Kick-off: four-rotor delivery drone that folds for transport

A rental firm that serves rural clinics, farms and building sites wants an electric four-rotor drone for parcels of 5 kg. Its units go out to crews it has never met, ride in vans and leave again the same day. We would build 300 a year.

What it has to do:
- Carry 5 kg slung underneath and drop it in flight on command. With the drone standing, a box 300 mm wide and 160 mm high must fit below.
- Fly 8 minutes loaded, on the firm's own packs: two of 22.2 V and 12 Ah, linked in series, each 190 x 75 x 60 mm and 1.5 kg.
- Weigh no more than 6.5 kg without packs and cargo, so that one person can lift it from a van.
- Land inside a pad 1.7 m square, blades included.
- Fold into the firm's flight case, 750 x 750 x 620 mm inside. One person must make it ready in five minutes without tools.
- Take a hand leaning with 100 N on any motor while the arms are open.
- Meet IP56, and work from -20 to +40 °C.
- Let the depot change a blade, a leg or a whole arm with hand tools.

Cost: the firm will pay a price that leaves us 4,500 euros to build each one, bought parts included. Blades and legs will be broken often, so spares must be cheap.

We are a light-metal machining shop. We have no extraction for carbon dust, so no carbon may be cut or drilled here. The tooling budget covers three injection moulds at most.

The designer's answer:

**What hangs on four rotors**

The brief's masses add up to 6.5 + 3 + 5 = 14.5 kg. My own parts add up to about 6.97 kg bare, which makes 14.97 kg in the air. I size for 15.35 kg, to keep a reserve. Each rotor then hovers at 15.35 x 9.81 / 4 = 37.6 N. For gusts and hard climbs the structure is sized for 118 N a rotor, which is 3.1 g. The second load case is the 100 N hand, which bends an arm the other way.

**Rotor size comes from the case**

Large rotors need less power, but a folded blade must lie along its folded arm. A 584 mm two-blade propeller leaves 271 mm of blade beyond its pivot, and 301 mm of arm outboard of the hinge takes it. A 700 mm propeller would need a longer outer arm, which would hang too close to the floor. A 500 mm one would need 17% more ideal hover power.

Over a 0.268 m² disc the air moves at √(37.6 / (2 x 1.2 x 0.268)) = 7.65 m/s, so ideal power is 288 W. At 70 to 80% of ideal the shaft needs 360 to 410 W. At an estimated 3,500 rpm that is 1.0 to 1.1 N m.

**Folding down, and why thrust shuts the hinge**

Arms that unplug would get lost between rentals. Arms that swing sideways through 135° would fit the case, but an upright pivot takes the thrust moment across its length, and its play shows at the rotor. I fold the arms down on a level 5 mm pin, 24 mm below the tube's axis. Thrust gives 118 N x 301 mm = 36 N m and presses the hinge faces together above the pin.

The hinges sit 339 mm from the centre. Folded, the pod's lamp hangs 64 mm above the floor, and the skids' sleeves reach 38 mm, so the hinge cannot move much further in.

The hand opens the joint with 30 N m. A sprung pin on top holds it, 39 mm above the pivot: 30 / 0.039 = 770 N. Its 8° taper wedges in a hardened catch and takes up play. The arm latches itself when swung up, and a pulled knob frees it.

**Tubes and the body that holds them**

The arms are carbon tube, 30 x 1.5 mm inside the hinge and 30 x 1 mm outside. At the root clamp 118 N x 483 mm = 57 N m, over 912 mm³, gives 63 MPa. The seller cuts the tubes and drills their holes. In aluminium of the same sizes, arms, legs and skids would weigh 0.44 kg more.

Two 1.5 mm plates, 40 mm apart, hold milled root clamps between them. The root moment, 59 N m over 41.5 mm, becomes 1.4 kN along each plate. The plates, walls, tray and the flight controller's bridge are carbon laminate, which its seller cuts and drills. In 7075 sheet they would weigh 0.41 kg more. The strips beside the upper plate's opening, 65 mm wide and 148 mm long between the clamps, each take 1.4 / √2 = 1.0 kN. With fibres laid evenly all round, at 45 GPa, they buckle at about 1.5 kN if the clamps hold both ends stiff, but at a quarter of that if the ends can hinge. How stiff they are has still to be worked out.

**Motor and blade roots**

Each rotor is driven directly by a bought wound stator and magnet ring: 1.3 N m rated and 3 N m peak, against 1.1 N m in hover. Torque and thrust rise together, so the peak gives at least 37.6 x 3 / 1.12 = 101 N; the full 118 N must be shown on a test stand. At 180 rpm/V, 3 N m takes 57 A, and the speed controller is rated at 80 A. Two 6800 bearings carry the shaft, and a shoulder above the lower one takes the thrust.

The steel flux ring is pressed on an aluminium lip, 0.05 mm tight. Cooling to -20 °C loses 65.6 x 11e-6 x 40 = 0.03 mm, which leaves 0.02 mm of grip, less the tolerances of ring and lip.

At 6,200 rpm a 41 g blade, centred 122 mm out, pulls 0.041 x 0.122 x 649² = 2.1 kN. Its 8 mm steel pin is therefore held at both ends, by hub base and cap. The blade's eye sees about 17 MPa on average and roughly three times that at the hole's edge. Moulded glass-filled nylon should make a cheap spare. Whether it carries this together with the lift's bending, damp and at +40 °C, must be worked out and then proved on a spin stand. Left and right blades take two of the three moulds.

**Packs below, and a parcel that lets go**

Packs inside the body would mean opening the weather seal at every change. They lie on an open tray instead, each under its own strap. The tray is 320 x 156 x 2.5 mm and hangs on the legs 225 mm above the floor. It sags about 3.8 mm under packs and cargo.

The cargo's sling hangs on a 6 mm steel pin across a fork, so the servo is unloaded in flight. I want 45 N to draw the pin when it is dirty. The servo's rated 0.65 N m on an 8.5 mm crank gives 76 N. It draws the pin 14.7 mm, which clears the 8 mm gap. The fork ends 196 mm above the floor.

The legs are 25 mm tube, splayed 16.5° to skids 474 mm apart. Two of the three screws in each leg's socket run into an arm's root clamp, so most of the landing load passes straight into it.

**Keeping water out of the body**

Skirt and canopy are vacuum-formed ABS, since 300 a year would not repay moulds of that size. Foam gaskets, grommets and cable glands close the bay, and a membrane lets it breathe. The motors stay open for cooling: the rotor's ribs blow air over the coils, and each pod has a drain.

**Wires across the fold**

Two power wires and a signal lead run inside each arm. They pass 21.5 mm above the pivot, so folding opens a gap of about 30 mm. Slack waves in the tubes supply it. A braided sleeve takes the rubbing, over lips of 3 mm radius. A rubber bung grips the leads at the root.

**How the shop makes it**

Hinges, pods, hub bases, clamps and sockets are milled from 6061, because no casting tool pays at 1,200 a year or fewer. The camera's bracket is laser cut from sheet and bent. The third mould makes the tee halves between legs and skids, eight to a drone from one shape. Hinge, lock and blade pins are hardened stainless steel, turned and ground.

**Building and mending**

The body is built from the lower plate up, then the landing gear goes on. Each arm is finished on the bench with its leads, pushed into its clamp, keyed by a screw and plugged in. The tray, canopy and paired blades follow. To change an arm, the depot takes off the canopy, undoes the key screw from below and the clamp screws through the upper plate, and unplugs the leads. One arm also carries the satellite receiver's mast, which moves to the new arm. A blade needs its hub cap off, held by two bolts, and is changed with its partner as a balanced pair. A leg is held by clamps, at socket, tray and skid; one leg also has the servo's lead tied to it.

**Check against the brief**

- Cargo of 5 kg, dropped on command: the lift is met by sum, 4 x 101 = 404 N for 151 N of weight. The servo gives 76 N at the pin for 45 N wanted; a dirty pin's real drag is to be measured under load.
- Box below: met; 196 mm is clear, and the legs are about 360 mm apart at the box's top.
- The firm's packs: met; centred on their straps they span 155 of the tray's 156 mm.
- 8 minutes loaded: 533 Wh x 0.8 / 2.0 kW = 12.8 minutes of hover; to be tested.
- 6.5 kg: missed. The estimate is 6.97 kg, 7% over, and the larger landing gear and the fuses will add some 0.1 kg. That makes 0.57 kg to be found in the milled parts; whether they can spare it under 118 N a rotor is still to be shown.
- Pad: met, 1,489 mm square over the blades.
- Case: met, about 661 x 661 x 556 mm.
- Ready without tools: met. Five minutes: to be tested.
- 100 N hand: missed. Standing without packs, the drone tips at about 75 N, so someone must steady it until the skids are 600 mm long and 600 mm apart; even at 6.5 kg it then takes 64 x 300 / 153 = 125 N. Still to be tested are above all the greased taper's grip and the 2 mm wall that the lock pin pulls on.
- IP56: to be tested.
- -20 to +40 °C: the flux ring grips by sum only if the tolerances of ring and lip together stay under 0.02 mm; the rest is to be tested.
- Depot repairs: met with hex keys and a small spanner; the leg with the servo's lead also needs a cutter and two new cable ties.
- 4,500 euros: not costed, nor are spare blades and legs priced. Milled parts without casting tools and moulded blades serve it; the laminate works against it.
- Three moulds and no carbon cut here: met.

Some weak spots stay open. An arm let fall from level dents the edges of its folded stop, whose 2.5 mm lands must be widened. The rotors still turn freely when folded; the foam blocks that are to hold their blades aren't in the model, and the firm must be asked for room in its case. The motors' supply has no fuse, since a blown one would drop the aircraft; each controller limits its own current. That leaves a chafed lead free to start a fire, which I don't accept: each arm's plus wire needs a fuse at the board that carries 57 A, yet blows before the wire burns, and the packs' plus lead needs one that carries 4 x 57 = 228 A and guards that lead. Either blows only on a short, which would drop the aircraft anyway.

**What comes next**

The model that follows has none of these changes yet, and all three hold up its release:
1. Redraw the landing gear, and work out its wider splay for hard landings.
2. Choose the fuses and try them on a shorted arm wire and a shorted pack lead.
3. Lighten the milled parts and widen the folded stops, work them, the blades and the upper plate's strips out for all the loads named above, and price the whole drone, bought parts included, and its spares against the 4,500 euros.

design.py (build123d, millimetres) builds the pieces and their assembly, and ends with product, the parts list, where each made piece names the folder of its shop programs. Its other words: bodies: what moves as one, the first standing still; joins: how the copies of a body hold; joints: a tree, each at 0 in the pose drawn; after: joints that move first; holds_by: the pair that keeps a setting, or hand, or load; stops: copies that meet at the end of a range; loops: pins that close a linkage; springs: their two ends; cables: drawn only; order: each copy with the way it comes from, and how far; show: about six seconds of the product at work; in_place: wound, tied or threaded where it sits; carries: the load of its use; yearly: how many are made in a year; spec: the ratings, loads, sizes and flows of such a product; drives: what moves each axis; tools: tool points with their payload; balances: it walks, flies, swims or balances. Part 1 of 3:

FILE: design.py
"""Folding four-rotor delivery drone for 5 kg of cargo. The tail apron faces -y, the pilot's camera +y."""
import functools
import math

from build123d import *


# ---- Layout
ROTOR_R, HINGE_R, ARM_Z = 640, 339, 432
ARM_ANGLES = (225, 315, 45, 135)
SPIN = (1, -1, 1, -1)  # +1 turns anticlockwise, seen from above
PROP_ANGLES, BLADE_LAG = (-45, 46, -47, 44), (3, 4, 3, 1)
FOLD, BLADE_FOLD = 90, 90

# ---- Screws; those in metal threads are set with threadlocker, but not the canopy's, since it crazes ABS
PITCH = {2.5: 0.45, 3: 0.5, 4: 0.7}
CLEAR_M3, SEAT_M3, SPOT_D = 3.2, 6.5, 6
LEAD_IN, SMALL_LEAD_IN = 0.5, 0.3
EDGE_BREAK = 0.3  # on both faces of the tray and the lower plate, whose cut edges hands, straps and grommets meet; not drawn, and done by the laminate's seller, since it makes carbon dust

# ---- Tubes: stock carbon tube, ground to between its size and 0.1 under
TUBE_D, INNER_WALL, OUTER_WALL, LEG_D, SKID_D, GEAR_WALL = 30, 1.5, 1, 25, 20, 1
TUBE_BORE, LEG_BORE = TUBE_D + 0.05, LEG_D + 0.05
KEY_HOLE = 3.1  # at both ends of an arm tube a screw's tip enters such a hole, which keeps the tube in and the motor upright

# ---- Plate body
PLATE_T, DECK_GAP = 1.5, 40
PLATE_HALF, PLATE_CORNER, PLATE_R = 130, 159.5, 12
LOWER_Z, UPPER_Z = ARM_Z - DECK_GAP / 2 - PLATE_T, ARM_Z + DECK_GAP / 2
WALL_AT, WALL_L, WALL_H, TAB_L, TAB_AT, TAB_PLAY = 122.5, 110, DECK_GAP - 0.2, 20, 25, 0.25
WALL_WINDOW = (56, 22, 6)
ROOT_R, ROOT_L, ROOT_W, ROOT_STOP = 136.5, 41, 44, 1.5
FOOT_X, FOOT_Y, FOOT_DEPTH = 15.5, 16, 7.5
ROOT_ARCH, ROOT_WAIST, ROOT_EAR_Z, ROOT_WAY = (24, 17.5), 13, -11, 26
CAP_L, CAP_R, CAP_SCREW_Y, CAP_SEAT_Y, CAP_EAR = 19.6, 17.5, 18.5, 15.4, 7
CAP_GAP, CAP_LEAD_IN = 0.25, 1  # the slack cap lies two gaps low, and the tube lifts it by the lead-in
OPENING, BRIDGE, BRIDGE_SCREW = (130, 130, 20), (154, 60, 6), (71, 20)  # the board lifts out through the opening
BRIDGE_SCREWS = [(sx * BRIDGE_SCREW[0], sy * BRIDGE_SCREW[1]) for sx in (-1, 1) for sy in (-1, 1)]
BOARD_HALF, BOARD_CORNER, BOARD_T, BOARD_HOLE_R, BOARD_SPACER = 45, 48, 1.6, 38, 10
BOARD_Z = LOWER_Z + PLATE_T + BOARD_SPACER
BOARD_HOLES = [(BOARD_HOLE_R, 0), (0, BOARD_HOLE_R), (-BOARD_HOLE_R, 0), (0, -BOARD_HOLE_R)]
MAIN_LEADS, MODULE_LEADS, REGULATOR_LEADS, GLAND_HOLE = [(-8, 13), (-8, -13)], [(32, 9), (32, -9)], [(9, -32), (-9, -32)], 12.2  # M12 glands
SERVO_LEAD, CAMERA_LEAD, LAMP_LEAD, BREATHER_AT, LEAD_HOLE = (96, 36), (-34, 104), (0, -96), (-92, 0), 6
SOCKET_R, SOCKET, PLUG_L, PIN_GAP = 40, (17, 15.5, 8.2), 16, 7.2  # XT60
PIN_R, PIN_HOLE, MAIN_HOLE = 33.3, 2.7, 5
CONTROLLER, PAD_T = (46, 73, 18), 3
POWER_AT, POWER_MODULE = (92, 0), (26, 44, 14)
REGULATOR_AT, REGULATOR = (0, -72), (44, 22, 10)
RADIO_AT, RADIO = (0, 74), (58, 36, 14)
CAMERA_Y, CAMERA, CAMERA_DROP = 112, (40, 30, 26), 22
BRACKET_T, BRACKET_W, BRACKET_HOLE_X, BRACKET_R = 1.5, 20, 9, 1.5

# ---- Skirt and canopy
SHELL_T, SKIRT_HALF, SKIRT_CORNER, SKIRT_R, SKIRT_EDGE_R, SKIRT_DRAFT = 2, 133, 164.5, 20, 3, 3
SKIRT_TOP = UPPER_Z + PLATE_T + SHELL_T
SKIRT_DEPTH, APRON_DEPTH, APRON_W, NOTCH_W, NOTCH_DEPTH, NOTCH_R = 70, 92, 110, 144, 67, 4
ARCH_DEPTH, SIDE_ARCH_W, NOSE_ARCH_W = 44.5, 184, 90  # arches for the legs and the camera
HATCH_HALF, HATCH_CORNER, HATCH_EAR_R = 123.5, 157, 6.5
ARM_HOLE, ARM_LIP, CANOPY_HOLE, STOP_HOLE = 35, 2.2, 3.6, 6.4
FLOOR_GASKET_T, FLOOR_SQUEEZE, FLOOR_NOTCH_W = 3, 1.5, 22  # foam on the lower plate's rim shuts the gap to the skirt; the walls' tabs are set in sealant
# The canopy's sides have no screws and bow up on the gasket, so it is thick and of the softest closed-cell EPDM: ASTM D1056 2A0, 10 kPa
GASKET_T, GASKET_STOP, SEAL_WASHER_T = 6, (6, 5), 0.5  # the stops stand on the upper plate; the foam, drawn free and centred in its gap, holds the skirt down
CANOPY_SCREWS = [(x, y) for x in (-61, 61) for y in (-125.5, 125.5)]
RIM_LAP, DOME_L, DOME_W, DOME_CORNER, DOME_H, DOME_FULL = 1.5, 121.5, 128, 160, 34, 2.5
CHANNEL_W, CHANNEL_SWELL, RIDGE_W, RIDGE_H, SHOULDER_FULL = 53, 5, 7, 6, 2.5
SCALLOP_R, SCALLOP_DRAFT = 6, 10  # the dome's ends are scalloped round the screws
ANTENNA_Y, ANTENNA_X, ANTENNA_RISE, ANTENNA_HOLE, ANTENNA_PLUG_D = 40, 168, 3, 14, 10.4
SMA_D, SMA_NOSE, SMA_NUT_T, SMA_MATE = 6.35, 7.5, 1.6, 4.5  # SMA, 1/4-36: 5.9 of barrel stands free of the panel nut, and the plug runs 4.5 over it
RECEIVER_LEAD_Y, RECEIVER_LEAD_Z, RECEIVER_LEAD_D, GROMMET_GRIP = -62, 443, 2.6, 0.2  # the skirt's grommet is stretched over the lead, and seals on it

# ---- Arm hinge; x runs out from the joint face
BLOCK_W, BLOCK_TOP, BLOCK_FOOT = 36, 29, -29.5
FLANGE_IN, FLANGE_OUT, SOCKET_IN, SOCKET_OUT, STOP_IN, STOP_OUT = 14, 7.5, 53, 49, 14, 9
SOCKET_D, PASSAGE_D, BLEND_R, WAIST_R = 35, 19, 6.2, 4.2
FLARE_R, LOOM_D, LOOM_Z, LOOM_END, BUNG_D, BUNG_L = 3, 10.5, -2.5, 26, 29, 8  # the leads cross the fold in a sleeve, over rounded lips; a bung grips them at the arm's root
LUG_W, LUG_Z, LUG_L, RIB_Z, PINCH_Z, PINCH_AT = 11, -25, 23, -18.3, -21.3, (6, 17)
SLIT, SAW_D, SLIT_L, SLIT_Z = 1.5, 40, 17, -32
CROSS_IN, CROSS_OUT, CROSS_SEAT, CROSS_FLAT, CROSS_FLANK = 30, 26, BLOCK_W / 2, 7, 28  # flats for the cross screws; their flanks run out at this angle
PIVOT_Z, PIVOT_D, KNUCKLE_R, KNUCKLE_W, KNUCKLE_PLAY, RELIEF_X, RELIEF_Z, FORK_Z = -24, 5, 5, 18, 0.1, 5.5, -15.5, -13.5
STOP_LAND = 2.5  # folded, each half's foot lies on the other half over this width
LEDGE_Z, LOCK_L, LOCK_X, LOCK_SCREW_Y, LOCK_SCREW_Z, LOCK_THREAD = 17.5, 11, -5.5, 13, 23, 6.5
CATCH_T, CATCH_Z, CATCH_TOP, TONGUE_W, CATCH_SCREW_Y, CATCH_SCREW_Z, CATCH_HOLE = 4.5, 6, 22.5, 12, 13.5, 17.5, 7.2  # catch
CATCH_PLAY = 0.25  # the catch is screwed down on its slot's lower wall, and stands clear of the upper one
# The tongue's ramp, the lock pin and its guide are greased with waterproof PTFE grease. As the arm swings shut the ramp lifts the pin, meeting it at 20 to 36 degrees;
# then the pin's self-locking taper wedges in the catch and draws the flanges tight, with LOCK_RESERVE of travel left for play and wear
TONGUE = [(0, CATCH_Z), (-19, CATCH_Z), (-19, 6.6), (-9.5, 16.1), (0, 17.2)]
MOUTH_W, MOUTH_DEPTH, MOUTH_Z, THROAT_Z = 17.4, 12.8, (5.5, 21), (5.5, 13.2)  # the tongue's tip goes on through the throat
LOCK_GUIDE, STEM_HOLE, LOCK_PLAY, LOCK_TAPER, LOCK_TIP, LOCK_TOP, LOCK_LIFT, LOCK_RESERVE = 7, 4, 0.04, 8, 13, 22.8, 4.5, 1
LOCK_BOSS_D, LOCK_BOSS_TOP, LOCK_STOP_D, STUD_D, STUD_L = 10, 33, 4.8, 3, 5.5
SPRING_D, SPRING_WIRE, SPRING_COILS, SPRING_FREE, SPRING_HOLE, SPRING_TOP = 6.3, 0.55, 4, 12.5, 6.8, 31.8
KNOB_D, KNOB_H, KNOB_Z, STUD_RELIEF = 7, 10, LOCK_BOSS_TOP + LOCK_RESERVE, (2.3, 1.1)

# ---- Motor pod; x runs out from the rotor axis
POD_END, NECK_END, POD_NOSE, POD_TOP, POD_CHAMFER, POD_TUBE_STOP = -90, -37, 40, 15, 6, -45
NECK_R, EAR_Y, EAR_H, EAR_X, EAR_SEAT_Y, POD_GAP = 19.5, 23.5, 7, (-86, -66), 16.2, 0.4
POD_FLANKS = [(NECK_END, NECK_R), (-28, 25), (5, 25), (POD_NOSE, 18.5)]
POD_CLAMP_SCREWS = [(x, y) for x in (-80, -72) for y in (-19.3, 19.3)]
POD_KEY_X, POD_KEY_SEAT = -64, 19  # the key screw on the neck's crest
REGISTER_DEPTH, CUP_D, CUP_FLOOR, CUP_BOSS_D, CUP_FOOT = 2.3, 13, 9.3, 16, 8.2  # a closed cup keeps the shaft's turning end from the leads
COVER_SCREWS = [(x, y * s) for x, y in ((-23, 20.3), (33.5, 12)) for s in (-1, 1)]
BAY, BAY_X, BAY_ROOF, BAY_FLOOR, WAY_W, WAY_H, COVER_SEAT, COVER_THREAD = (63, 33, 4.2), -3, 11.5, -7, 17, 6, -5, 6
RIB_ROOT_R, RIB_GAP, RIB_PITCH, RIB_FIRST, RIBS_ROUND, RIBS, RIB_SAW_D = 17.3, 2.5, 4.5, -41.5, 5, 11, 25
RIB_ANGLES = (-25, 46, 58)  # where the grooves start on the neck and over the ears, and end at the crest
COVER_DEPTH, FIN_ROOT, FIN_FIRST, FIN_PITCH, FIN_GAP, FIN_GAPS, FIN_FALL, FIN_FULL = 15, -8.8, -16, 5.5, 3, 8, 0.8, 2
ESC, ESC_X, POD_LAMP, DRAIN_D = (52, 29, 10), -5, (3, 26, 11), 2.5

# ---- Motor and propeller; z runs up from the arm's axis
CARRIER_D, CARRIER_BASE, SPIGOT_D, SPIGOT_H, SHOULDER_D = 66, 3, 22, 2, 40
STATOR_D, STATOR_BORE, YOKE_D, STATOR_Z, STATOR_H, SLOTS, POLES = 62, 36, 42, 21, 15, 24, 28
AIR_GAP, MAGNET_T = 0.3, 1.5
RING_BORE, RING_D, RING_Z = STATOR_D + 2 * (AIR_GAP + MAGNET_T), 69, 19.5
BELL_D, BELL_Z, BELL_TOP, BELL_BOSS_D = 70, 39.5, 44, 13
RING_GRIP = 0.05  # the flux ring is pressed on an unbroken lip with retaining compound; heat tightens it, and it still grips at -20 C
FAN_POCKETS, FAN_R, FAN_RIB, FAN_EDGE, FAN_ROOF = 6, (18.5, 31.5), 2, 38.5, 42.3
OUTLET_H, OUTLET_R, OUTLET_SAW_D = 2, 29, 25  # the fan's outlets are sawn into the rim, above the lip
SHAFT_D, BEARING_D, BEARING_W, BEARING_RACE, BALL_D, SHAFT_HEAD = 10, 19, 5, 12.9, 2.4, (14, 2)  # 6800-2RS, C3
# The outer rings are pressed in with retaining compound. The shaft slides through the inner rings, and a wave washer under the bell preloads the pair
BEARING_SEAT, JOURNAL_D, BELL_SEAT_D = BEARING_D - 0.01, SHAFT_D - 0.01, SHAFT_D + 0.03  # M7, g5 and a press fit
WAVE_D, WAVE_T, WAVE_H = 12.6, 0.2, 0.8  # 1.18 high when free
MOTOR_SCREW_R, MOTOR_THREAD, VENT_R, VENT_D, VENTS = 14, 8, 26, 10, 6
# At 6,200 rpm a blade pulls 2.13 kN: 52 MPa at the edge of its eye, and 120 MPa in its steel pin, which hub base and cap hold in double shear
BLADE_PIVOT_R, ROOT_D, ROOT_T, EYE_T, EYE_FACE_D, EYE_D, WASHER_T = 21, 22, 6, 10, 21, 8, 0.5
EYE_CORE_R, EYE_CORE_W, EYE_WEB = 8, (1.4, 1), 5  # a groove in each face cores the eye out; it runs along the stress
PIN_GRIP, PIN_PLAY, PIN_FLANGE, PIN_SPIGOT_D, PIN_THREAD = 0.03, 0.06, (11, 1.2), 6, 9
END_PLAY, FRICTION_CORD, FRICTION_GROOVE = 0.4, 2, (14, 1.2)  # the eye has room to swell between solid faces; an O-ring in a groove, squeezed by a fifth, holds it up to the cap and gives its drag
HUB_W, HUB_FLANGE, HUB_ARM, HUB_BLOCK_W, HUB_CAP_T, HUB_WAIST = 20, 2.5, 5.7, 18, 3, 15
HUB_H = HUB_ARM + END_PLAY + 2 * WASHER_T + EYE_T
HUB_SCREWS = [(x, y) for x in (-6, 6) for y in (-13.2, 13.2)]
# 23 x 8.8 inch blade: radius, leading edge, trailing edge, pitch angle, edge land, thickness over the land
BLADE_ROWS = [(32, 11, -11, 0, 6, 0), (36, 12, -13, 2.5, 5, 0.8), (42, 15, -21, 10, 2.4, 2.8), (50, 18, -28, 16, 1.2, 3.6),
              (62, 19.5, -31, 18, 1, 3.6), (85, 20, -31, 19, 1, 3.5), (105, 19.5, -30, 18.5, 1, 3.4), (130, 18.5, -27.5, 15.5, 1, 3.2),
              (190, 15, -22.5, 10.5, 0.9, 2.7), (250, 10.5, -16.5, 8, 0.8, 2), (278, 8.5, -12.5, 7.5, 0.8, 1.5), (287, 6, -11, 7, 0.8, 1.1), (292, 1, -8.5, 7, 0.8, 0.5)]

# ---- Landing gear and tray
SPLAY, SKID_X, SKID_L, SLEEVE_D, END_SLEEVE_L, MID_SLEEVE_L = 16.5, 237, 510, 38, 155, 96
SKID_Z, SLEEVE_BORE = SLEEVE_D / 2, SKID_D - 1
SIN, COS = math.sin(math.radians(SPLAY)), math.cos(math.radians(SPLAY))
LEG_RUN = (LOWER_Z - SKID_Z) / COS
LEG_X = SKID_X - LEG_RUN * SIN
LEG_Y, INNER_FOOT_X = (ROOT_R - FOOT_X - FOOT_Y) / math.sqrt(2), (ROOT_R - FOOT_X + FOOT_Y) / math.sqrt(2)
OUTER_FOOT_Y, OUTER_FOOT_X = (ROOT_R + FOOT_X - FOOT_Y) / math.sqrt(2), (ROOT_R + FOOT_X + FOOT_Y) / math.sqrt(2)
SOCKET_HOLES = [(INNER_FOOT_X - LEG_X, 0), *((OUTER_FOOT_X - LEG_X, s * (OUTER_FOOT_Y - LEG_Y)) for s in (-1, 1))]  # shared with the root clamp
SPACERS = [(sx * OUTER_FOOT_X, sy * (2 * LEG_Y - OUTER_FOOT_Y)) for sx in (-1, 1) for sy in (-1, 1)]
LEG_SOCKET_D, LEG_SOCKET_L, WEDGE, LEG_STOP, LEG_WAY, SOCKET_SEAT = 30, 36, 7.5, 6, 20, 4
LEG_LUG, LEG_PINCH, LEG_SLIT = (22.5, 10), (18.7, 29), (31, 31)
LEG_BAND, LEG_BAND_ROOT = 11.5, 8  # a cross cut meets the slit, and frees a band at the socket's mouth for the screw to draw shut
TEE_L, TEE_H, TEE_WALL, TEE_WEB, TEE_GAP, TEE_STOP = 50, 42, 3, 3.6, 0.4, 12.5
TEE_SCREWS, SKID_BOLTS, SKID_SEAT = [(-19, 31), (19, 31)], [(-19, 0), (19, 0)], (7.4, 12.4)
SKID_HOLES = [SKID_L / 2 + s * LEG_Y + x for s in (-1, 1) for x, _ in SKID_BOLTS]
TRAY_Z, TRAY, TRAY_T, TRAY_BOLT_X, SINK_D, SINK_HOLE = 225, (320, 156, 5), 2.5, 145, 6.8, 3.4
STRAP_Y, STRAP_W, STRAP_T, SLOT, SLOT_X = 40, 20, 1.5, (24, 3.5), (19, 91, 98)
STRAP_X = SLOT_X[1] - SLOT[1] / 2 + STRAP_T / 2
COLLAR_T, COLLAR_R, COLLAR_LUG, COLLAR_PINCH, COLLAR_SLIT, COLLAR_ARM_W = 9, 15.5, (25, 10), 21, 2.6, 11
TRAY_LEG_X = SKID_X - (TRAY_Z - SKID_Z) * SIN / COS
TIES_AT, SERVO_LEAD_D = (60, 155), 2.4  # the servo's lead is tied down a far leg
BATTERY_PLUGS, BATTERY_PLUG, BULLET = [(-69, 16, TRAY_Z + TRAY_T), (-89, -8, 262)], (14, 35), (8, 14)  # 8 mm bullets: a socket on plus and a pin on minus, so neither mates with the wrong pole

# ---- Satellite receiver
MAST_R, MAST_D, MAST_FOOT, MAST_TOP, MAST_CLAMP_T, MAST_CLAMP_R, MAST_BOSS = 196, 6, 19, 103, 10, 17.5, (11, 30)
MAST_HOLE, SEAT_D, SEAT_T, SEAT_BOSS, PUCK_D, PUCK_H = 6.1, 36, 3, (10, 9), 61, 18

# ---- Cargo release under the tray
RELEASE_BASE, RELEASE_T, FORK, FORK_W, FORK_GAP, FORK_ROOT = ((-20, 83), (-10, 23)), 4.5, (-10, 18), 13, 8, -9
RELEASE_SCREWS = [(-15, -3), (-15, 16), (42, 0), (76, 0)]
SERVO_X, SERVO_Y, SERVO_Z, POST = 61.5, 15.9, -15.5, (10, 6, 27)
CRANK_R, CRANK_SWING, LINK_L, LINK_T, LINK_W, LINK_Y, LINK_EYE = 8.5, 120, 22, 5.8, 9, -1.5, 4.1
BOLT_D, BOLT_TIP, BOLT_END, BOLT_FLAT = 6, -9, 37, 10
BUSH_D, BUSH_L = 8, 6  # wrapped bushes lined with PTFE: one in the far cheek, two in the guide
BUSH_X = (FORK[0], FORK_GAP / 2, FORK[1] - BUSH_L)
BOLT_Z = SERVO_Z - CRANK_R * (1 + math.cos(math.radians(CRANK_SWING / 2))) / 2
CRANK_X, CRANK_Z = SERVO_X - CRANK_R * math.sin(math.radians(CRANK_SWING / 2)), SERVO_Z - CRANK_R * math.cos(math.radians(CRANK_SWING / 2))
WRIST_X = CRANK_X - math.sqrt(LINK_L**2 - (CRANK_Z - BOLT_Z) ** 2)
SERVO_CASE, SERVO_UP, SERVO_AXIS, SERVO_EARS, SERVO_EAR_T, SERVO_PITCH = (40.4, 20, 36.7), 10, 10.1, 54.5, 2.5, (49.5, 10)  # standard servo
SERVO_MID = SERVO_AXIS - SERVO_CASE[0] / 2
SERVO_HOLES = [(SERVO_MID + sx * SERVO_PITCH[0] / 2, sy * SERVO_PITCH[1] / 2) for sx in (-1, 1) for sy in (-1, 1)]

X, Y, Z = Vector(1, 0, 0), Vector(0, 1, 0), Vector(0, 0, 1)
ON = (Align.CENTER, Align.CENTER, Align.MIN)


# ---- Features that many pieces share
def polar(r, angle):
    return r * math.cos(math.radians(angle)), r * math.sin(math.radians(angle))


def on_arms(*spots):
    """Places on the plates, each given along and across an arm, for all four arms."""
    return [(polar(r, a)[0] - polar(t, a)[1], polar(r, a)[1] + polar(t, a)[0]) for a in ARM_ANGLES for r, t in spots]


def hole(at, along, d, depth, lead_in=0.0):
    """A hole from a point along a direction, its mouth chamfered by lead_in."""
    mouth = Plane(at, z_dir=along)
    add(Solid.make_cylinder(d / 2, depth, mouth), mode=Mode.SUBTRACT)
    if lead_in:
        add(Solid.make_cone(d / 2 + lead_in, d / 2 - 0.3, lead_in + 0.3, mouth), mode=Mode.SUBTRACT)


def tapped(at, along, d, depth):
    """A blind thread, with its tap drill three pitches deeper."""
    hole(at, along, d, depth)
    hole(at, along, d - PITCH[d], depth + 3 * PITCH[d])


def block(xs, ys, zs, mode=Mode.ADD):
    """A block between two values on each axis."""
    add(Solid.make_box(*(abs(b - a) for a, b in (xs, ys, zs)), Plane([min(v) for v in (xs, ys, zs)])), mode=mode)


def span(size, middle=0.0):
    return middle - size / 2, middle + size / 2


def near(sketch, *spots):
    """The sketch's corners that lie nearest to these spots."""
    return [sketch.vertices().sort_by_distance((*spot, 0))[0] for spot in spots]


def turned(profile):
    """The solid of a profile of (radius, z) about the z axis."""
    with BuildPart() as piece:
        with BuildSketch(Plane.XZ):
            Polygon(*profile, align=None)
        revolve(axis=Axis.Z)
    return piece.part


def tube(d, bore, length):
    with BuildPart() as piece:
        Cylinder(d / 2, length, align=ON)
        Cylinder(bore / 2, length, align=ON, mode=Mode.SUBTRACT)
    return piece.part


def octagon(half, corner, r):
    """A square whose corners are cut square to the diagonals, at that distance from the middle."""
    cut = corner * math.sqrt(2) - half
    with BuildSketch() as outline:
        Polygon((half, cut), (cut, half), (-cut, half), (-half, cut), (-half, -cut), (-cut, -half), (cut, -half), (half, -cut), align=None)
        fillet(outline.vertices(), r)
    return outline.sketch


def between(rows, x):
    """The row at x, on curves through the rows that never overshoot them."""
    rates = [[(v - u) / (b[0] - a[0]) for u, v in zip(a, b)] for a, b in zip(rows, rows[1:])]
    slopes = [rates[0], *([2 * p * q / (p + q) if p * q > 0 else 0 for p, q in zip(a, b)] for a, b in zip(rates, rates[1:])), rates[-1]]
    k = max(i for i in range(len(rows) - 1) if i == 0 or rows[i][0] <= x)
    h = rows[k + 1][0] - rows[k][0]
    t = (x - rows[k][0]) / h
    return [(1 + 2 * t) * (1 - t) ** 2 * a + t * (1 - t) ** 2 * h * p + t * t * (3 - 2 * t) * b + t * t * (t - 1) * h * q for a, b, p, q in zip(rows[k], rows[k + 1], slopes[k], slopes[k + 1])]


# ---- Plate body
CLAMP_FEET = on_arms(*((ROOT_R + sx * FOOT_X, sy * FOOT_Y) for sx in (-1, 1) for sy in (-1, 1)))
CAP_SCREWS = on_arms((ROOT_R, -CAP_SCREW_Y), (ROOT_R, CAP_SCREW_Y))
ROOT_KEYS = on_arms((ROOT_R, 0))
CAMERA_SCREWS = [(s * BRACKET_HOLE_X, CAMERA_Y) for s in (-1, 1)]
DECK_HOLES = CLAMP_FEET + SPACERS + CANOPY_SCREWS + BRIDGE_SCREWS


def deck():
    """What both plates share: the outline, the slots for the walls' tabs and the screw holes."""
    with BuildSketch() as plan:
        add(octagon(PLATE_HALF, PLATE_CORNER, PLATE_R))
        with PolarLocations(WALL_AT + PLATE_T / 2, 4):
            with Locations((0, -TAB_AT), (0, TAB_AT)):
                SlotCenterToCenter(TAB_L, PLATE_T + TAB_PLAY, rotation=90, mode=Mode.SUBTRACT)
        with Locations(*DECK_HOLES):
            Circle(CLEAR_M3 / 2, mode=Mode.SUBTRACT)
    return plan.sketch


def make_lower_plate():
    with BuildPart() as plate:
        extrude(deck(), PLATE_T)
        for spots, d in ((BOARD_HOLES + CAMERA_SCREWS + ROOT_KEYS, CLEAR_M3), (MAIN_LEADS, GLAND_HOLE), ((SERVO_LEAD, CAMERA_LEAD, LAMP_LEAD, BREATHER_AT), LEAD_HOLE)):
            with Locations(*spots):
                Hole(d / 2)
    return plate.part


def make_upper_plate():
    with BuildPart() as plate:
        extrude(deck(), PLATE_T)
        with BuildSketch():
            RectangleRounded(*OPENING)
        extrude(amount=PLATE_T, mode=Mode.SUBTRACT)
        with Locations(*CAP_SCREWS):
            Hole(SEAT_M3 / 2)
    return plate.part


def make_controller_bridge():
    with BuildPart() as bridge:
        with BuildSketch():
            RectangleRounded(*BRIDGE)
            with Locations(*BRIDGE_SCREWS):
                Circle(CLEAR_M3 / 2, mode=Mode.SUBTRACT)
        extrude(amount=PLATE_T)
    return bridge.part


def make_side_wall():
    with BuildPart() as wall:
        with BuildSketch() as plan:
            Rectangle(WALL_L, WALL_H)
            with Locations((-TAB_AT, 0), (TAB_AT, 0)):
                Rectangle(TAB_L, DECK_GAP + 2 * PLATE_T - 0.4)
            with Locations(*[(x + s * (TAB_L / 2 + 1.35), y) for x in (-TAB_AT, TAB_AT) for s in (-1, 1) for y in span(WALL_H)]):
                Circle(1.35, mode=Mode.SUBTRACT)  # reliefs beside the tabs
            RectangleRounded(*WALL_WINDOW, mode=Mode.SUBTRACT)
            with Locations((ANTENNA_Y, ANTENNA_RISE)):
                Circle(6.5 / 2, mode=Mode.SUBTRACT)
        extrude(amount=PLATE_T)
    return wall.part


def make_root_clamp():
    with BuildPart() as clamp:
        with BuildSketch(Plane.YZ) as face:
            RectangleRounded(ROOT_W, DECK_GAP, 2)
            with Locations((0, ROOT_ARCH[1] + 7)):
                RectangleRounded(ROOT_ARCH[0], 14, BLEND_R, mode=Mode.SUBTRACT)
        extrude(amount=ROOT_L / 2, both=True)
        block(span(CAP_L + 0.4), span(ROOT_W), (-CAP_GAP, DECK_GAP), Mode.SUBTRACT)  # room for the cap
        for s in (-1, 1):
            with BuildSketch(Plane.XY.offset(ROOT_EAR_Z)):
                with Locations((0, s * (ROOT_WAIST + 10))):
                    RectangleRounded(CAP_L, 20, 4.2)
            extrude(amount=-DECK_GAP, mode=Mode.SUBTRACT)
            hole((0, s * CAP_SCREW_Y, 0), -Z, 3, DECK_GAP)
        hole((ROOT_L / 2, 0, 0), -X, TUBE_BORE, ROOT_L - ROOT_STOP, LEAD_IN)
        hole((ROOT_L / 2, 0, 0), -X, ROOT_WAY, ROOT_L)
        hole((0, 0, 0), -Z, 3, DECK_GAP / 2)  # key screw
        for x in span(2 * FOOT_X):
            for y in span(2 * FOOT_Y):
                for s in (-1, 1):
                    tapped((x, y, s * DECK_GAP / 2), -s * Z, 3, FOOT_DEPTH)
    return clamp.part


def make_root_cap():
    with BuildPart() as cap:
        with BuildSketch(Plane.YZ):
            Circle(CAP_R)
            Rectangle(2 * CAP_SEAT_Y, 2 * CAP_R + 1, mode=Mode.INTERSECT)
            Rectangle(ROOT_W, 2 * CAP_EAR)
        extrude(amount=CAP_L / 2, both=True)
        for s in (-1, 1):
            hole((s * CAP_L / 2, 0, 0), -s * X, TUBE_BORE, CAP_L, CAP_LEAD_IN)
        split(bisect_by=Plane.XY.offset(CAP_GAP))
        with Locations((0, -CAP_SCREW_Y), (0, CAP_SCREW_Y)):
            Hole(CLEAR_M3 / 2)
    return cap.part


def make_distribution_board():
    with BuildPart() as board:
        extrude(octagon(BOARD_HALF, BOARD_CORNER, 3), BOARD_T)
        for spots, d in ((BOARD_HOLES, CLEAR_M3), (MAIN_LEADS, MAIN_HOLE), (on_arms(*((PIN_R, t) for t in span(PIN_GAP))), PIN_HOLE)):
            with Locations(*spots):
                Hole(d / 2)
    return board.part


def make_damping_pad():
    with BuildPart() as pad:
        with BuildSketch():
            RectangleRounded(CONTROLLER[0] - 4, CONTROLLER[1] - 13, 4)
        extrude(amount=PAD_T)
    return pad.part


def make_camera_bracket():
    inside = CAMERA[0]
    with BuildPart() as bracket:
        with BuildSketch(Plane.XZ) as section:
            with Locations((0, -CAMERA_DROP)):
                RectangleRounded(inside + 2 * BRACKET_T, 2 * CAMERA_DROP, BRACKET_R + BRACKET_T)
            with Locations((0, -CAMERA_DROP - BRACKET_T)):
                RectangleRounded(inside, 2 * CAMERA_DROP, BRACKET_R, mode=Mode.SUBTRACT)
        extrude(amount=BRACKET_W / 2, both=True)
        with BuildSketch(Plane.YZ):
            SlotCenterToCenter(2 * CAMERA_DROP, BRACKET_W, rotation=90)
            with Locations((0, -CAMERA_DROP)):
                Circle(CLEAR_M3 / 2, mode=Mode.SUBTRACT)
        extrude(amount=inside, both=True, mode=Mode.INTERSECT)
        with Locations((-BRACKET_HOLE_X, 0), (BRACKET_HOLE_X, 0)):
            Hole(CLEAR_M3 / 2)
    return bracket.part


# ---- Skirt and canopy
def skirt_body(inset, depth):
    """The skirt's form, that far inside its outer skin and down to that depth."""
    lean = math.tan(math.radians(SKIRT_DRAFT))
    with BuildPart() as form:
        for z in (inset, depth):
            with BuildSketch(Plane.XY.offset(-z)):
                add(octagon(SKIRT_HALF - inset + z * lean, SKIRT_CORNER - inset + z * lean, SKIRT_R - inset + z * lean))
        loft(ruled=True)
        fillet(form.edges().group_by(Axis.Z)[-1], SKIRT_EDGE_R - inset)
    return form.part


def skirt_face(distance, z):
    """How far from the middle the skirt's outer skin lies at that height."""
    return distance + (SKIRT_TOP - z) * math.tan(math.radians(SKIRT_DRAFT))


def hatch():
    """The opening in the skirt's top, with an ear for each canopy screw."""
    with BuildSketch() as opening:
        add(octagon(HATCH_HALF, HATCH_CORNER, 10))
        with Locations(*CANOPY_SCREWS):
            Circle(HATCH_EAR_R, mode=Mode.SUBTRACT)
        fillet(near(opening, *[(x + s * HATCH_EAR_R, math.copysign(HATCH_HALF, y)) for x, y in CANOPY_SCREWS for s in (-1, 1)]), 3.2)
    return opening.sketch


def make_skirt():
    far, bottom = SKIRT_HALF + 20, -APRON_DEPTH - 1
    with BuildPart() as skirt:
        add(skirt_body(0, APRON_DEPTH))
        add(skirt_body(SHELL_T, APRON_DEPTH + 1), mode=Mode.SUBTRACT)
        extrude(hatch(), -2 * SHELL_T, mode=Mode.SUBTRACT)
        block((-far, far), (0, far), (bottom, -SKIRT_DEPTH), Mode.SUBTRACT)
        for s in (-1, 1):
            block((s * (APRON_W / 2 + NOTCH_R), s * far), (-far, 0), (bottom, -SKIRT_DEPTH), Mode.SUBTRACT)
        notches = [(Plane.XZ, s * (APRON_W + NOTCH_W) / 4, (NOTCH_W - APRON_W) / 2, NOTCH_DEPTH, far) for s in (-1, 1)]
        arches = [(Plane.XZ, 0, NOSE_ARCH_W, ARCH_DEPTH, -far), *((Plane.YZ, 0, SIDE_ARCH_W, ARCH_DEPTH, s * far) for s in (-1, 1))]
        for side, middle, width, depth, reach in notches + arches:
            with BuildSketch(side):
                with Locations((middle, -depth)):
                    RectangleRounded(width, APRON_DEPTH, NOTCH_R, align=(Align.CENTER, Align.MAX))
            extrude(amount=reach, mode=Mode.SUBTRACT)
        for a in ARM_ANGLES:
            hole((*polar(SKIRT_CORNER - 5, a), ARM_Z - SKIRT_TOP), (*polar(1, a), 0), ARM_HOLE, 10)
        for s in (-1, 1):
            hole((s * far, ANTENNA_Y, ARM_Z + ANTENNA_RISE - SKIRT_TOP), -s * X, ANTENNA_HOLE, 25)
        hole((-far, RECEIVER_LEAD_Y, RECEIVER_LEAD_Z - SKIRT_TOP), X, LEAD_HOLE, 25)
        for x, y in CANOPY_SCREWS:
            hole((x, y, 0), -Z, STOP_HOLE, 2 * SHELL_T)
    return skirt.part


def make_canopy_gasket():
    with BuildPart() as gasket:
        with BuildSketch():
            add(octagon(SKIRT_HALF - 1, SKIRT_CORNER - 1, SKIRT_R))
            add(hatch(), mode=Mode.SUBTRACT)
            with Locations(*CANOPY_SCREWS):
                Circle(GASKET_STOP[0] / 2, mode=Mode.SUBTRACT)
        extrude(amount=GASKET_T)
    return gasket.part


def make_floor_gasket():
    half, corner, r = (skirt_face(size, LOWER_Z + PLATE_T + FLOOR_GASKET_T / 2) - SHELL_T + FLOOR_SQUEEZE for size in (SKIRT_HALF, SKIRT_CORNER, SKIRT_R))
    with BuildPart() as gasket:
        with BuildSketch():
            add(octagon(round(half, 1), round(corner, 1), round(r)))
            add(octagon(WALL_AT + PLATE_T, ROOT_R + ROOT_L / 2, 2), mode=Mode.SUBTRACT)
            with PolarLocations(round(corner, 1), 4, start_angle=45):  # room for the arm grommets' lips
                RectangleRounded(2 * ARM_LIP, FLOOR_NOTCH_W, 1, mode=Mode.SUBTRACT)
            with PolarLocations(ROOT_R, 4, start_angle=45):  # for the root clamps
                Rectangle(ROOT_L, ROOT_W, mode=Mode.SUBTRACT)
            with Locations(*CANOPY_SCREWS):  # and for the spacers
                Circle(SEAT_M3 / 2, mode=Mode.SUBTRACT)
        extrude(amount=FLOOR_GASKET_T)
    return gasket.part


def dome_section(y, inset, foot):
    """The dome across x at y: a sunk channel between two ridges that roll off into the sides."""
    along = abs(y) / DOME_L
    slope = DOME_H * DOME_FULL * along ** (DOME_FULL - 1) / DOME_L
    top = SHELL_T + 4 + DOME_H * (1 - along**DOME_FULL) - inset * (math.hypot(1, slope) - along * slope)
    cut = DOME_CORNER * math.sqrt(2) - abs(y)  # the corner, blended into the side
    w = -6 * math.log(math.exp(-(DOME_W - inset) / 6) + math.exp(-(cut - inset * (math.sqrt(2) - along)) / 6))
    c = CHANNEL_W + CHANNEL_SWELL * (1 - along**2) + 0.37 * inset
    ridge, crest = c + RIDGE_W, top - 1.5 + RIDGE_H
    at = lambda x, z: Vector(x, y * (1 - (inset + 0.15 * z) / DOME_L), z)  # the ends lean in, for draft
    turns = [math.radians(84) * k / 8 for k in range(9)]
    across = [math.sin(t) ** (2 / SHOULDER_FULL) for t in turns]
    down = [1 - math.cos(t) ** (2 / SHOULDER_FULL) for t in turns]
    shoulder = [(ridge + (w - ridge) * u / across[-1], crest - (crest + inset * 0.1) * v / down[-1]) for u, v in zip(across, down)]
    right, left = ([at(s * x, z) for x, z in shoulder] for s in (1, -1))
    channel = [at(c * k / 2, top - 1.5 * (k / 2) ** 2) for k in range(-2, 3)]
    corners = [right[-1], at(w + 0.3, -foot), at(-w - 0.3, -foot), left[-1]]
    return Wire([Edge.make_spline(left[::-1]), Edge.make_line(left[0], channel[0]), Edge.make_spline(channel), Edge.make_line(channel[-1], right[0]),
                 Edge.make_spline(right), *(Edge.make_line(a, b) for a, b in zip(corners, corners[1:]))])


@functools.cache
def dome(inset, foot):
    lean = math.tan(math.radians(SCALLOP_DRAFT))
    with BuildPart() as form:
        add(Solid.make_loft([dome_section(DOME_L * k / 12, inset, foot) for k in range(-12, 13)]))
        for x, y in CANOPY_SCREWS:
            add(Solid.make_cone(*(SCALLOP_R + inset + z * lean for z in (-2 * foot, DOME_H)), DOME_H + 2 * foot, Plane((x, y, -2 * foot))), mode=Mode.SUBTRACT)
    return form.part


def make_canopy():
    with BuildPart() as canopy:
        add(dome(0, 2))
        split(bisect_by=Plane.XY.offset(SHELL_T / 2))
        extrude(octagon(SKIRT_HALF + RIM_LAP, SKIRT_CORNER + RIM_LAP, SKIRT_R), SHELL_T)
        add(dome(SHELL_T, 4), mode=Mode.SUBTRACT)
        for x, y in CANOPY_SCREWS:
            hole((x, y, 0), Z, CANOPY_HOLE, SHELL_T)
    return canopy.part


# ---- Arms
INNER_TUBE_R = ROOT_R - ROOT_L / 2 + ROOT_STOP
INNER_TUBE_L, OUTER_TUBE_L = HINGE_R - STOP_IN - INNER_TUBE_R, ROTOR_R + POD_TUBE_STOP - HINGE_R - STOP_OUT
INNER_CROSS_Z, OUTER_CROSS_Z = INNER_TUBE_L - CROSS_IN + STOP_IN, CROSS_OUT - STOP_OUT
INNER_KEY_Z, OUTER_KEY_Z = ROOT_R - INNER_TUBE_R, OUTER_TUBE_L + POD_KEY_X - POD_TUBE_STOP


def arm_tube(wall, length, cross, key, side):
    """Drilled across for the hinge's screws, and square to that, on the side given, for the key screw."""
    with BuildPart() as arm:
        add(tube(TUBE_D, TUBE_D - 2 * wall, length))
        hole((0, TUBE_D, cross), -Y, KEY_HOLE, 2 * TUBE_D)
        hole((0, 0, key), side, KEY_HOLE, TUBE_D)
    return arm.part


def make_inner_tube():
    return arm_tube(INNER_WALL, INNER_TUBE_L, INNER_CROSS_Z, INNER_KEY_Z, X)


def make_outer_tube():
    return arm_tube(OUTER_WALL, OUTER_TUBE_L, OUTER_CROSS_Z, OUTER_KEY_Z, -X)


def hinge_half(s, flange, length, stop, cross):
    """Flange, knuckle and slit socket, on the side s of the joint face."""
    with BuildPart() as half:
        with BuildSketch(Plane.YZ.offset(s * flange)) as end:
            Circle(SOCKET_D / 2)
            flat = [polar(SOCKET_D / 2, -CROSS_FLANK), *((CROSS_SEAT, z) for z in span(CROSS_FLAT)), polar(SOCKET_D / 2, CROSS_FLANK)]
            Polygon(*flat, *((-y, -z) for y, z in flat), align=None)
            with Locations((0, LUG_Z / 2)):
                Rectangle(LUG_W, -LUG_Z)
            fillet(near(end, (-LUG_W / 2, -SOCKET_D / 2), (LUG_W / 2, -SOCKET_D / 2)), BLEND_R)
        extrude(amount=s * (length - flange))
        with BuildSketch(Plane.XZ) as waist:  # the lug thins to a rib toward the flange
            corners = [(s * flange, RIB_Z), (s * (length - LUG_L - 6), RIB_Z)]
            Polygon(*corners, (s * (length - LUG_L + 6), 2 * LUG_Z - RIB_Z), (s * flange, 2 * LUG_Z - RIB_Z), align=None)
            fillet(near(waist, *corners), WAIST_R)
        extrude(amount=BLOCK_W, both=True, mode=Mode.SUBTRACT)
        with BuildSketch(Plane.XZ) as side:
            Polygon((0, BLOCK_TOP), (s * flange, BLOCK_TOP), (s * flange, RIB_Z - WAIST_R), (s * FLANGE_OUT, BLOCK_FOOT), (0, BLOCK_FOOT), align=None)
            with Locations((0, PIVOT_Z)):
                Circle(KNUCKLE_R)
            with Locations((0, BLOCK_FOOT)):
                Rectangle(2 * (RELIEF_X - STOP_LAND), 2 * (PIVOT_Z - KNUCKLE_R - BLOCK_FOOT), mode=Mode.SUBTRACT)
            fillet(near(side, (0, PIVOT_Z + KNUCKLE_R)), 2.6)
            fillet(near(side, (s * FLANGE_OUT, BLOCK_FOOT)), 1.5)
        extrude(amount=BLOCK_W / 2, both=True)
        hole((s * length, 0, 0), -s * X, TUBE_BORE, length - stop, LEAD_IN)
        with BuildSketch():  # the way for the leads, and its rounded lip
            lip = PASSAGE_D / 2 + FLARE_R
            Polygon((0, 0), (0, lip), (s * FLARE_R, lip), (s * FLARE_R, PASSAGE_D / 2), (s * length, PASSAGE_D / 2), (s * length, 0), align=None)
            with Locations((s * FLARE_R, lip)):
                Circle(FLARE_R, mode=Mode.SUBTRACT)
        revolve(axis=Axis.X, mode=Mode.SUBTRACT)
        hole((0, BLOCK_W / 2, PIVOT_Z), -Y, PIVOT_D, BLOCK_W, SMALL_LEAD_IN)
        with BuildSketch(Plane.XZ):
            with Locations((s * length, SLIT_Z)):
                SlotCenterToCenter(2 * SLIT_L, SAW_D)
        extrude(amount=SLIT / 2, both=True, mode=Mode.SUBTRACT)
        for back in PINCH_AT:
            x = s * (length - back)
            hole((x, LUG_W / 2, PINCH_Z), Y, SPOT_D, BLOCK_W)
            hole((x, 0, PINCH_Z), Y, CLEAR_M3, BLOCK_W)
            hole((x, 0, PINCH_Z), -Y, 3, BLOCK_W)
        hole((s * cross, BLOCK_W, 0), -Y, 3, 2 * BLOCK_W)
    return half.part


def make_inner_hinge():
    with BuildPart() as hinge:
        add(hinge_half(-1, FLANGE_IN, SOCKET_IN, STOP_IN, CROSS_IN))
        with BuildSketch(Plane.YZ.offset(-RELIEF_X)):  # fork for the outer knuckle; its floor is the folded stop
            with Locations((0, FORK_Z - 15)):
                RectangleRounded(KNUCKLE_W, 30, 2.6)
        extrude(amount=3 * KNUCKLE_R, mode=Mode.SUBTRACT)
        block((-LOCK_L, 0), span(BLOCK_W), (LEDGE_Z, BLOCK_TOP), Mode.SUBTRACT)
        for (low, high), depth in ((MOUTH_Z, MOUTH_DEPTH), (THROAT_Z, STOP_IN)):
            with BuildSketch(Plane.YZ):
                with Locations((0, (low + high) / 2)):
                    RectangleRounded(MOUTH_W, high - low, 2.6)
            extrude(amount=-depth, mode=Mode.SUBTRACT)
        for y in span(2 * LOCK_SCREW_Y):
            hole((0, y, LOCK_SCREW_Z), -X, CLEAR_M3, FLANGE_IN)
    return hinge.part


def make_outer_hinge():
    with BuildPart() as hinge:
        add(hinge_half(1, FLANGE_OUT, SOCKET_OUT, STOP_OUT, CROSS_OUT))
        for s in (-1, 1):  # reliefs for the inner half's fork
            with BuildSketch(Plane.XZ.offset(s * (KNUCKLE_W - KNUCKLE_PLAY) / 2)):
                with Locations((RELIEF_X - 10, RELIEF_Z - 15)):
                    RectangleRounded(20, 30, 2.6)
            extrude(amount=s * BLOCK_W, mode=Mode.SUBTRACT)
        block((0, CATCH_T), span(BLOCK_W), (CATCH_Z, CATCH_TOP + CATCH_PLAY), Mode.SUBTRACT)
        for y in span(2 * CATCH_SCREW_Y):
            hole((0, y, CATCH_SCREW_Z), X, CLEAR_M3, FLANGE_OUT)
    return hinge.part


LOCK_R, STEM_R = (LOCK_GUIDE - LOCK_PLAY) / 2, (STEM_HOLE - LOCK_PLAY) / 2
CATCH_WAY = Vector(-math.sin(math.radians(LOCK_TAPER)), 0, math.cos(math.radians(LOCK_TAPER)))


def taper_r(z):
    """The lock pin's radius at that height of its taper."""
    return LOCK_R - (LEDGE_Z - z) * math.tan(math.radians(LOCK_TAPER))


CATCH_MOUTH = Vector(LOCK_X - taper_r(CATCH_Z) + CATCH_HOLE / 2 / CATCH_WAY.Z, 0, CATCH_Z) - CATCH_WAY  # the hole leans, so that its far wall lies along the taper


def make_catch():
    with BuildPart() as catch:
        block((0, CATCH_T), span(BLOCK_W), (CATCH_Z, CATCH_TOP))
        with BuildSketch(Plane.XZ):
            Polygon(*TONGUE, align=None)
        extrude(amount=TONGUE_W / 2, both=True)
        hole(CATCH_MOUTH, CATCH_WAY, CATCH_HOLE, CATCH_TOP - CATCH_Z)
        for y in span(2 * CATCH_SCREW_Y):
            hole((0, y, CATCH_SCREW_Z), X, 3, CATCH_T)
    return catch.part


GUIDE_DEPTH = LOCK_TOP + LOCK_LIFT - LEDGE_Z + 1


def make_lock_housing():
    with BuildPart() as housing:
        block((-LOCK_L, 0), span(BLOCK_W), (LEDGE_Z, BLOCK_TOP))
        with Locations((LOCK_X, 0, BLOCK_TOP)):
            Cylinder(LOCK_BOSS_D / 2, LOCK_BOSS_TOP - BLOCK_TOP, align=ON)
        hole((LOCK_X, 0, LEDGE_Z), Z, LOCK_GUIDE, GUIDE_DEPTH, SMALL_LEAD_IN)
        hole((LOCK_X, 0, LEDGE_Z), Z, SPRING_HOLE, SPRING_TOP - LEDGE_Z)
        hole((LOCK_X, 0, LEDGE_Z), Z, STEM_HOLE, LOCK_BOSS_TOP - LEDGE_Z)
        for y in span(2 * LOCK_SCREW_Y):
            tapped((-LOCK_L, y, LOCK_SCREW_Z), X, 3, LOCK_THREAD)
    return housing.part


KNOB_THREAD, STUD_FOOT, STUD_TOP, LOCK_STOP_Z = STUD_L + 1, KNOB_Z + STUD_RELIEF[1], KNOB_Z + STUD_L, SPRING_TOP - LOCK_LIFT
LOCK_PIN = [(0, LOCK_TIP), (taper_r(LOCK_TIP + 0.5) - 0.5, LOCK_TIP), (taper_r(LOCK_TIP + 0.5), LOCK_TIP + 0.5), (LOCK_R, LEDGE_Z), (LOCK_R, LOCK_TOP),
            (LOCK_STOP_D / 2, LOCK_TOP), (LOCK_STOP_D / 2, LOCK_STOP_Z), (STEM_R, LOCK_STOP_Z), (STEM_R, KNOB_Z),
            (STUD_RELIEF[0] / 2, KNOB_Z), (STUD_RELIEF[0] / 2, STUD_FOOT), (STUD_D / 2, STUD_FOOT), (STUD_D / 2, STUD_TOP - 0.3), (STUD_D / 2 - 0.3, STUD_TOP), (0, STUD_TOP)]
KNOB = [(0, 0), (KNOB_D / 2 - 0.3, 0), (KNOB_D / 2, 0.3), (KNOB_D / 2, KNOB_H - 0.6), (KNOB_D / 2 - 0.6, KNOB_H), (0, KNOB_H)]
CLIP_Z, CLIP_GROOVE = BLOCK_W + 0.1, (4, 0.8)  # DIN 6799, size 4
PIVOT_R = PIVOT_D / 2 - 0.02
PIVOT_PIN = [(0, -1.5), (3.6, -1.5), (4, -1.1), (4, 0), (PIVOT_R, 0), (PIVOT_R, CLIP_Z), (CLIP_GROOVE[0] / 2, CLIP_Z), (CLIP_GROOVE[0] / 2, CLIP_Z + CLIP_GROOVE[1]),
             (PIVOT_R, CLIP_Z + CLIP_GROOVE[1]), (PIVOT_R, CLIP_Z + 2), (PIVOT_R - 0.3, CLIP_Z + 2.3), (0, CLIP_Z + 2.3)]


def make_lock_pin():
    return turned(LOCK_PIN)


def make_lock_knob():
    with BuildPart() as knob:
        add(turned(KNOB))
        tapped((0, 0, 0), Z, STUD_D, KNOB_THREAD)
    return knob.part


def make_lock_spring():
    return tube(SPRING_D, SPRING_D - 2 * SPRING_WIRE, SPRING_TOP - LOCK_TOP)


def make_pivot_pin():
    return turned(PIVOT_PIN)

# ---- Motor pods
def pod_plan():
    """The outline of both halves from above: clamp ears, neck and the body under the motor."""
    roots = [(EAR_X[0] - 4, NECK_R), (EAR_X[1] + 4, NECK_R), POD_FLANKS[0]]
    side = [(POD_END, NECK_R), (EAR_X[0], EAR_Y), (EAR_X[1], EAR_Y), roots[1], *POD_FLANKS]
    with BuildSketch() as plan:
        Polygon(*[(x, -y) for x, y in side], *side[::-1], align=None)
        fillet(near(plan, *[(x, s * y) for x, y in roots[1:] for s in (-1, 1)]), BLEND_R)
        fillet(near(plan, *[(x, s * y) for x, y in (*side[1:3], POD_FLANKS[1], POD_FLANKS[3]) for s in (-1, 1)]), 3)
    return plan.sketch


def rib_grooves(s):
    """Each groove round the neck: where it lies and the arcs (from, to) that the saw runs; s = 1 above, -1 below."""
    low, ear, crest = RIB_ANGLES
    for k in range(RIBS):
        start = low if k < RIBS_ROUND else ear
        yield RIB_FIRST - k * RIB_PITCH, [(start, crest), (180 - crest, 180 - start)] if s > 0 else [(start - 180, -start)]


def pod_half(s, height):
    """The half of a pod above (s = 1) or below (s = -1) the tube's axis."""
    with BuildPart() as half:
        with BuildSketch(Plane.YZ.offset(POD_END)) as neck:
            Circle(NECK_R)
            Rectangle(2 * EAR_Y + 2, 2 * EAR_H)
            fillet(near(neck, *[(y, z) for y in span(2 * NECK_R - 2) for z in span(2 * EAR_H)]), BLEND_R)
        extrude(amount=NECK_END - POD_END)
        block((NECK_END, POD_NOSE), span(2 * POD_FLANKS[1][1]), span(2 * height))
        extrude(pod_plan(), s * 2 * NECK_R, mode=Mode.INTERSECT)
        for x, arcs in rib_grooves(s):
            with BuildSketch(Plane.YZ.offset(x - RIB_GAP / 2)):
                for start, end in arcs:
                    middle = RIB_ROOT_R + RIB_SAW_D / 2
                    SlotArc(Edge.make_three_point_arc(polar(middle, start), polar(middle, (start + end) / 2), polar(middle, end)), RIB_SAW_D)
        extrude(amount=RIB_GAP, mode=Mode.SUBTRACT)
        block((POD_END, NECK_END), span(3 * EAR_Y), span(2 * POD_GAP), Mode.SUBTRACT)  # the gap that the clamp screws draw on
        hole((POD_END, 0, 0), X, TUBE_BORE, POD_TUBE_STOP - POD_END, LEAD_IN)
        with BuildSketch():  # the controller's bay, and the way in for its leads
            with Locations((BAY_X, 0)):
                RectangleRounded(*BAY)
        extrude(amount=BAY_ROOF if s > 0 else BAY_FLOOR, mode=Mode.SUBTRACT)
        block((POD_TUBE_STOP, 0), span(WAY_W), span(2 * WAY_H), Mode.SUBTRACT)
    return half.part


MOTOR_SCREWS = [polar(MOTOR_SCREW_R, 45 + 90 * k) for k in range(4)]
POD_BEVELS = [(a, b) for s in (-1, 1) for a, b in zip([(x, s * y) for x, y in POD_FLANKS[1:]][::s], [(x, s * y) for x, y in POD_FLANKS[1:]][::s][1:])] + [(POD_FLANKS[3], (POD_NOSE, -POD_FLANKS[3][1]))]


def make_pod_housing():
    with BuildPart() as housing:
        add(pod_half(1, POD_TOP))
        for a, b in POD_BEVELS:  # the facets of flanks and nose
            out = Z.cross(Vector(*b) - Vector(*a)).normalized()
            split(bisect_by=Plane((*a, POD_TOP - POD_CHAMFER), z_dir=out + Z), keep=Keep.BOTTOM)
        with BuildSketch(Plane.XY.offset(EAR_H)):  # seats for the clamp screws
            with Locations(*[(NECK_END - 40, s * (EAR_SEAT_Y + 10)) for s in (-1, 1)]):
                RectangleRounded(80, 20, 4.2)
        extrude(amount=NECK_R, mode=Mode.SUBTRACT)
        with Locations((0, 0, CUP_FOOT)):
            Cylinder(CUP_BOSS_D / 2, BAY_ROOF - CUP_FOOT, align=ON)
        hole((0, 0, POD_TOP), -Z, SPIGOT_D, REGISTER_DEPTH, SMALL_LEAD_IN)
        hole((0, 0, POD_TOP), -Z, CUP_D, POD_TOP - CUP_FLOOR)
        hole((POD_KEY_X, 0, POD_KEY_SEAT), Z, SPOT_D, NECK_R)
        hole((POD_KEY_X, 0, 0), Z, 3, NECK_R)
        hole((-VENT_R, 0, POD_TOP), -Z, VENT_D, POD_TOP)  # phase leads
        for x, y in MOTOR_SCREWS + POD_CLAMP_SCREWS:
            hole((x, y, 0), Z, CLEAR_M3, POD_TOP)
        for x, y in COVER_SCREWS:
            tapped((x, y, 0), Z, 3, COVER_THREAD)
    return housing.part


FIN_SLOTS = [FIN_FIRST + k * FIN_PITCH for k in range(FIN_GAPS)]
FIN_STEPS = [(x, -COVER_DEPTH + (k + 1) * FIN_FALL) for k, x in enumerate(FIN_SLOTS[FIN_FULL:])]  # the fins get shorter toward the nose
LAMP_WAY = 3.2


def make_pod_cover():
    with BuildPart() as cover:
        add(pod_half(-1, COVER_DEPTH))
        for x, z in FIN_STEPS:
            block((x, POD_NOSE), span(3 * EAR_Y), (-COVER_DEPTH, z), Mode.SUBTRACT)
        for x in FIN_SLOTS:
            block(span(FIN_GAP, x), span(3 * EAR_Y), (-COVER_DEPTH, FIN_ROOT), Mode.SUBTRACT)
        block((0, POD_NOSE), span(LAMP_WAY), (-LAMP_WAY, 0), Mode.SUBTRACT)
        hole((FIN_SLOTS[-1], 0, 0), -Z, DRAIN_D, COVER_DEPTH)  # rain that comes in through the motor runs out here
        for x, y in POD_CLAMP_SCREWS:
            hole((x, y, 0), -Z, 3, NECK_R)
        for x, y in COVER_SCREWS:
            hole((x, y, 0), -Z, CLEAR_M3, COVER_DEPTH)
            hole((x, y, COVER_SEAT), -Z, SPOT_D, COVER_DEPTH)
    return cover.part


# ---- Motors
CARRIER_FOOT, CARRIER_TOP = POD_TOP - SPIGOT_H, STATOR_Z + STATOR_H
UPPER_BEARING_Z = CARRIER_TOP - WAVE_H - BEARING_W
SPIGOT_R, SEAT_R, WEB_R = SPIGOT_D / 2 - 0.02, STATOR_BORE / 2 - 0.02, BEARING_D / 2 - 1.5
CARRIER_OUTSIDE = [(SPIGOT_R - 0.3, CARRIER_FOOT), (SPIGOT_R, CARRIER_FOOT + 0.3), (SPIGOT_R, POD_TOP), (CARRIER_D / 2 - 1, POD_TOP), (CARRIER_D / 2, POD_TOP + 1),
                   (CARRIER_D / 2, POD_TOP + CARRIER_BASE), (SHOULDER_D / 2, POD_TOP + CARRIER_BASE), (SHOULDER_D / 2, STATOR_Z), (SEAT_R, STATOR_Z),
                   (SEAT_R, CARRIER_TOP - 0.5), (SEAT_R - 0.5, CARRIER_TOP)]
CARRIER_INSIDE = [(BEARING_SEAT / 2 + 0.3, CARRIER_TOP), (BEARING_SEAT / 2, CARRIER_TOP - 0.3), (BEARING_SEAT / 2, UPPER_BEARING_Z), (WEB_R, UPPER_BEARING_Z),
                  (WEB_R, CARRIER_FOOT + BEARING_W), (BEARING_SEAT / 2, CARRIER_FOOT + BEARING_W), (BEARING_SEAT / 2, CARRIER_FOOT + 0.3), (BEARING_SEAT / 2 + 0.3, CARRIER_FOOT)]
CARRIER_VENTS = [polar(VENT_R, 360 * k / VENTS) for k in range(VENTS)]
LIP_R = (RING_BORE + RING_GRIP) / 2
BELL = [(0, CARRIER_TOP), (LIP_R - 0.2, CARRIER_TOP), (LIP_R, CARRIER_TOP + 0.5), (LIP_R, BELL_Z),
        (BELL_D / 2 - 0.3, BELL_Z), (BELL_D / 2, BELL_Z + 0.3), (BELL_D / 2, BELL_TOP - 1), (BELL_D / 2 - 1, BELL_TOP), (0, BELL_TOP)]
SHAFT_FOOT, SHAFT_THREAD = CARRIER_FOOT, 9
SHAFT = [(0, SHAFT_FOOT), (JOURNAL_D / 2 - 0.4, SHAFT_FOOT), (JOURNAL_D / 2, SHAFT_FOOT + 0.4), (JOURNAL_D / 2, CARRIER_TOP), (BELL_SEAT_D / 2, CARRIER_TOP), (BELL_SEAT_D / 2, BELL_TOP),
         (SHAFT_HEAD[0] / 2 - 0.02, BELL_TOP), (SHAFT_HEAD[0] / 2 - 0.02, BELL_TOP + SHAFT_HEAD[1] - 0.4), (SHAFT_HEAD[0] / 2 - 0.42, BELL_TOP + SHAFT_HEAD[1]), (0, BELL_TOP + SHAFT_HEAD[1])]
RING = [(RING_BORE / 2, RING_Z), (RING_D / 2 - 0.4, RING_Z), (RING_D / 2, RING_Z + 0.4), (RING_D / 2, BELL_Z), (RING_BORE / 2, BELL_Z)]


def make_stator_carrier():
    with BuildPart() as carrier:
        add(turned(CARRIER_OUTSIDE + CARRIER_INSIDE))
        for x, y in CARRIER_VENTS:
            hole((x, y, POD_TOP), Z, VENT_D, CARRIER_BASE)
        for x, y in MOTOR_SCREWS:
            tapped((x, y, POD_TOP), Z, 3, MOTOR_THREAD)
    return carrier.part
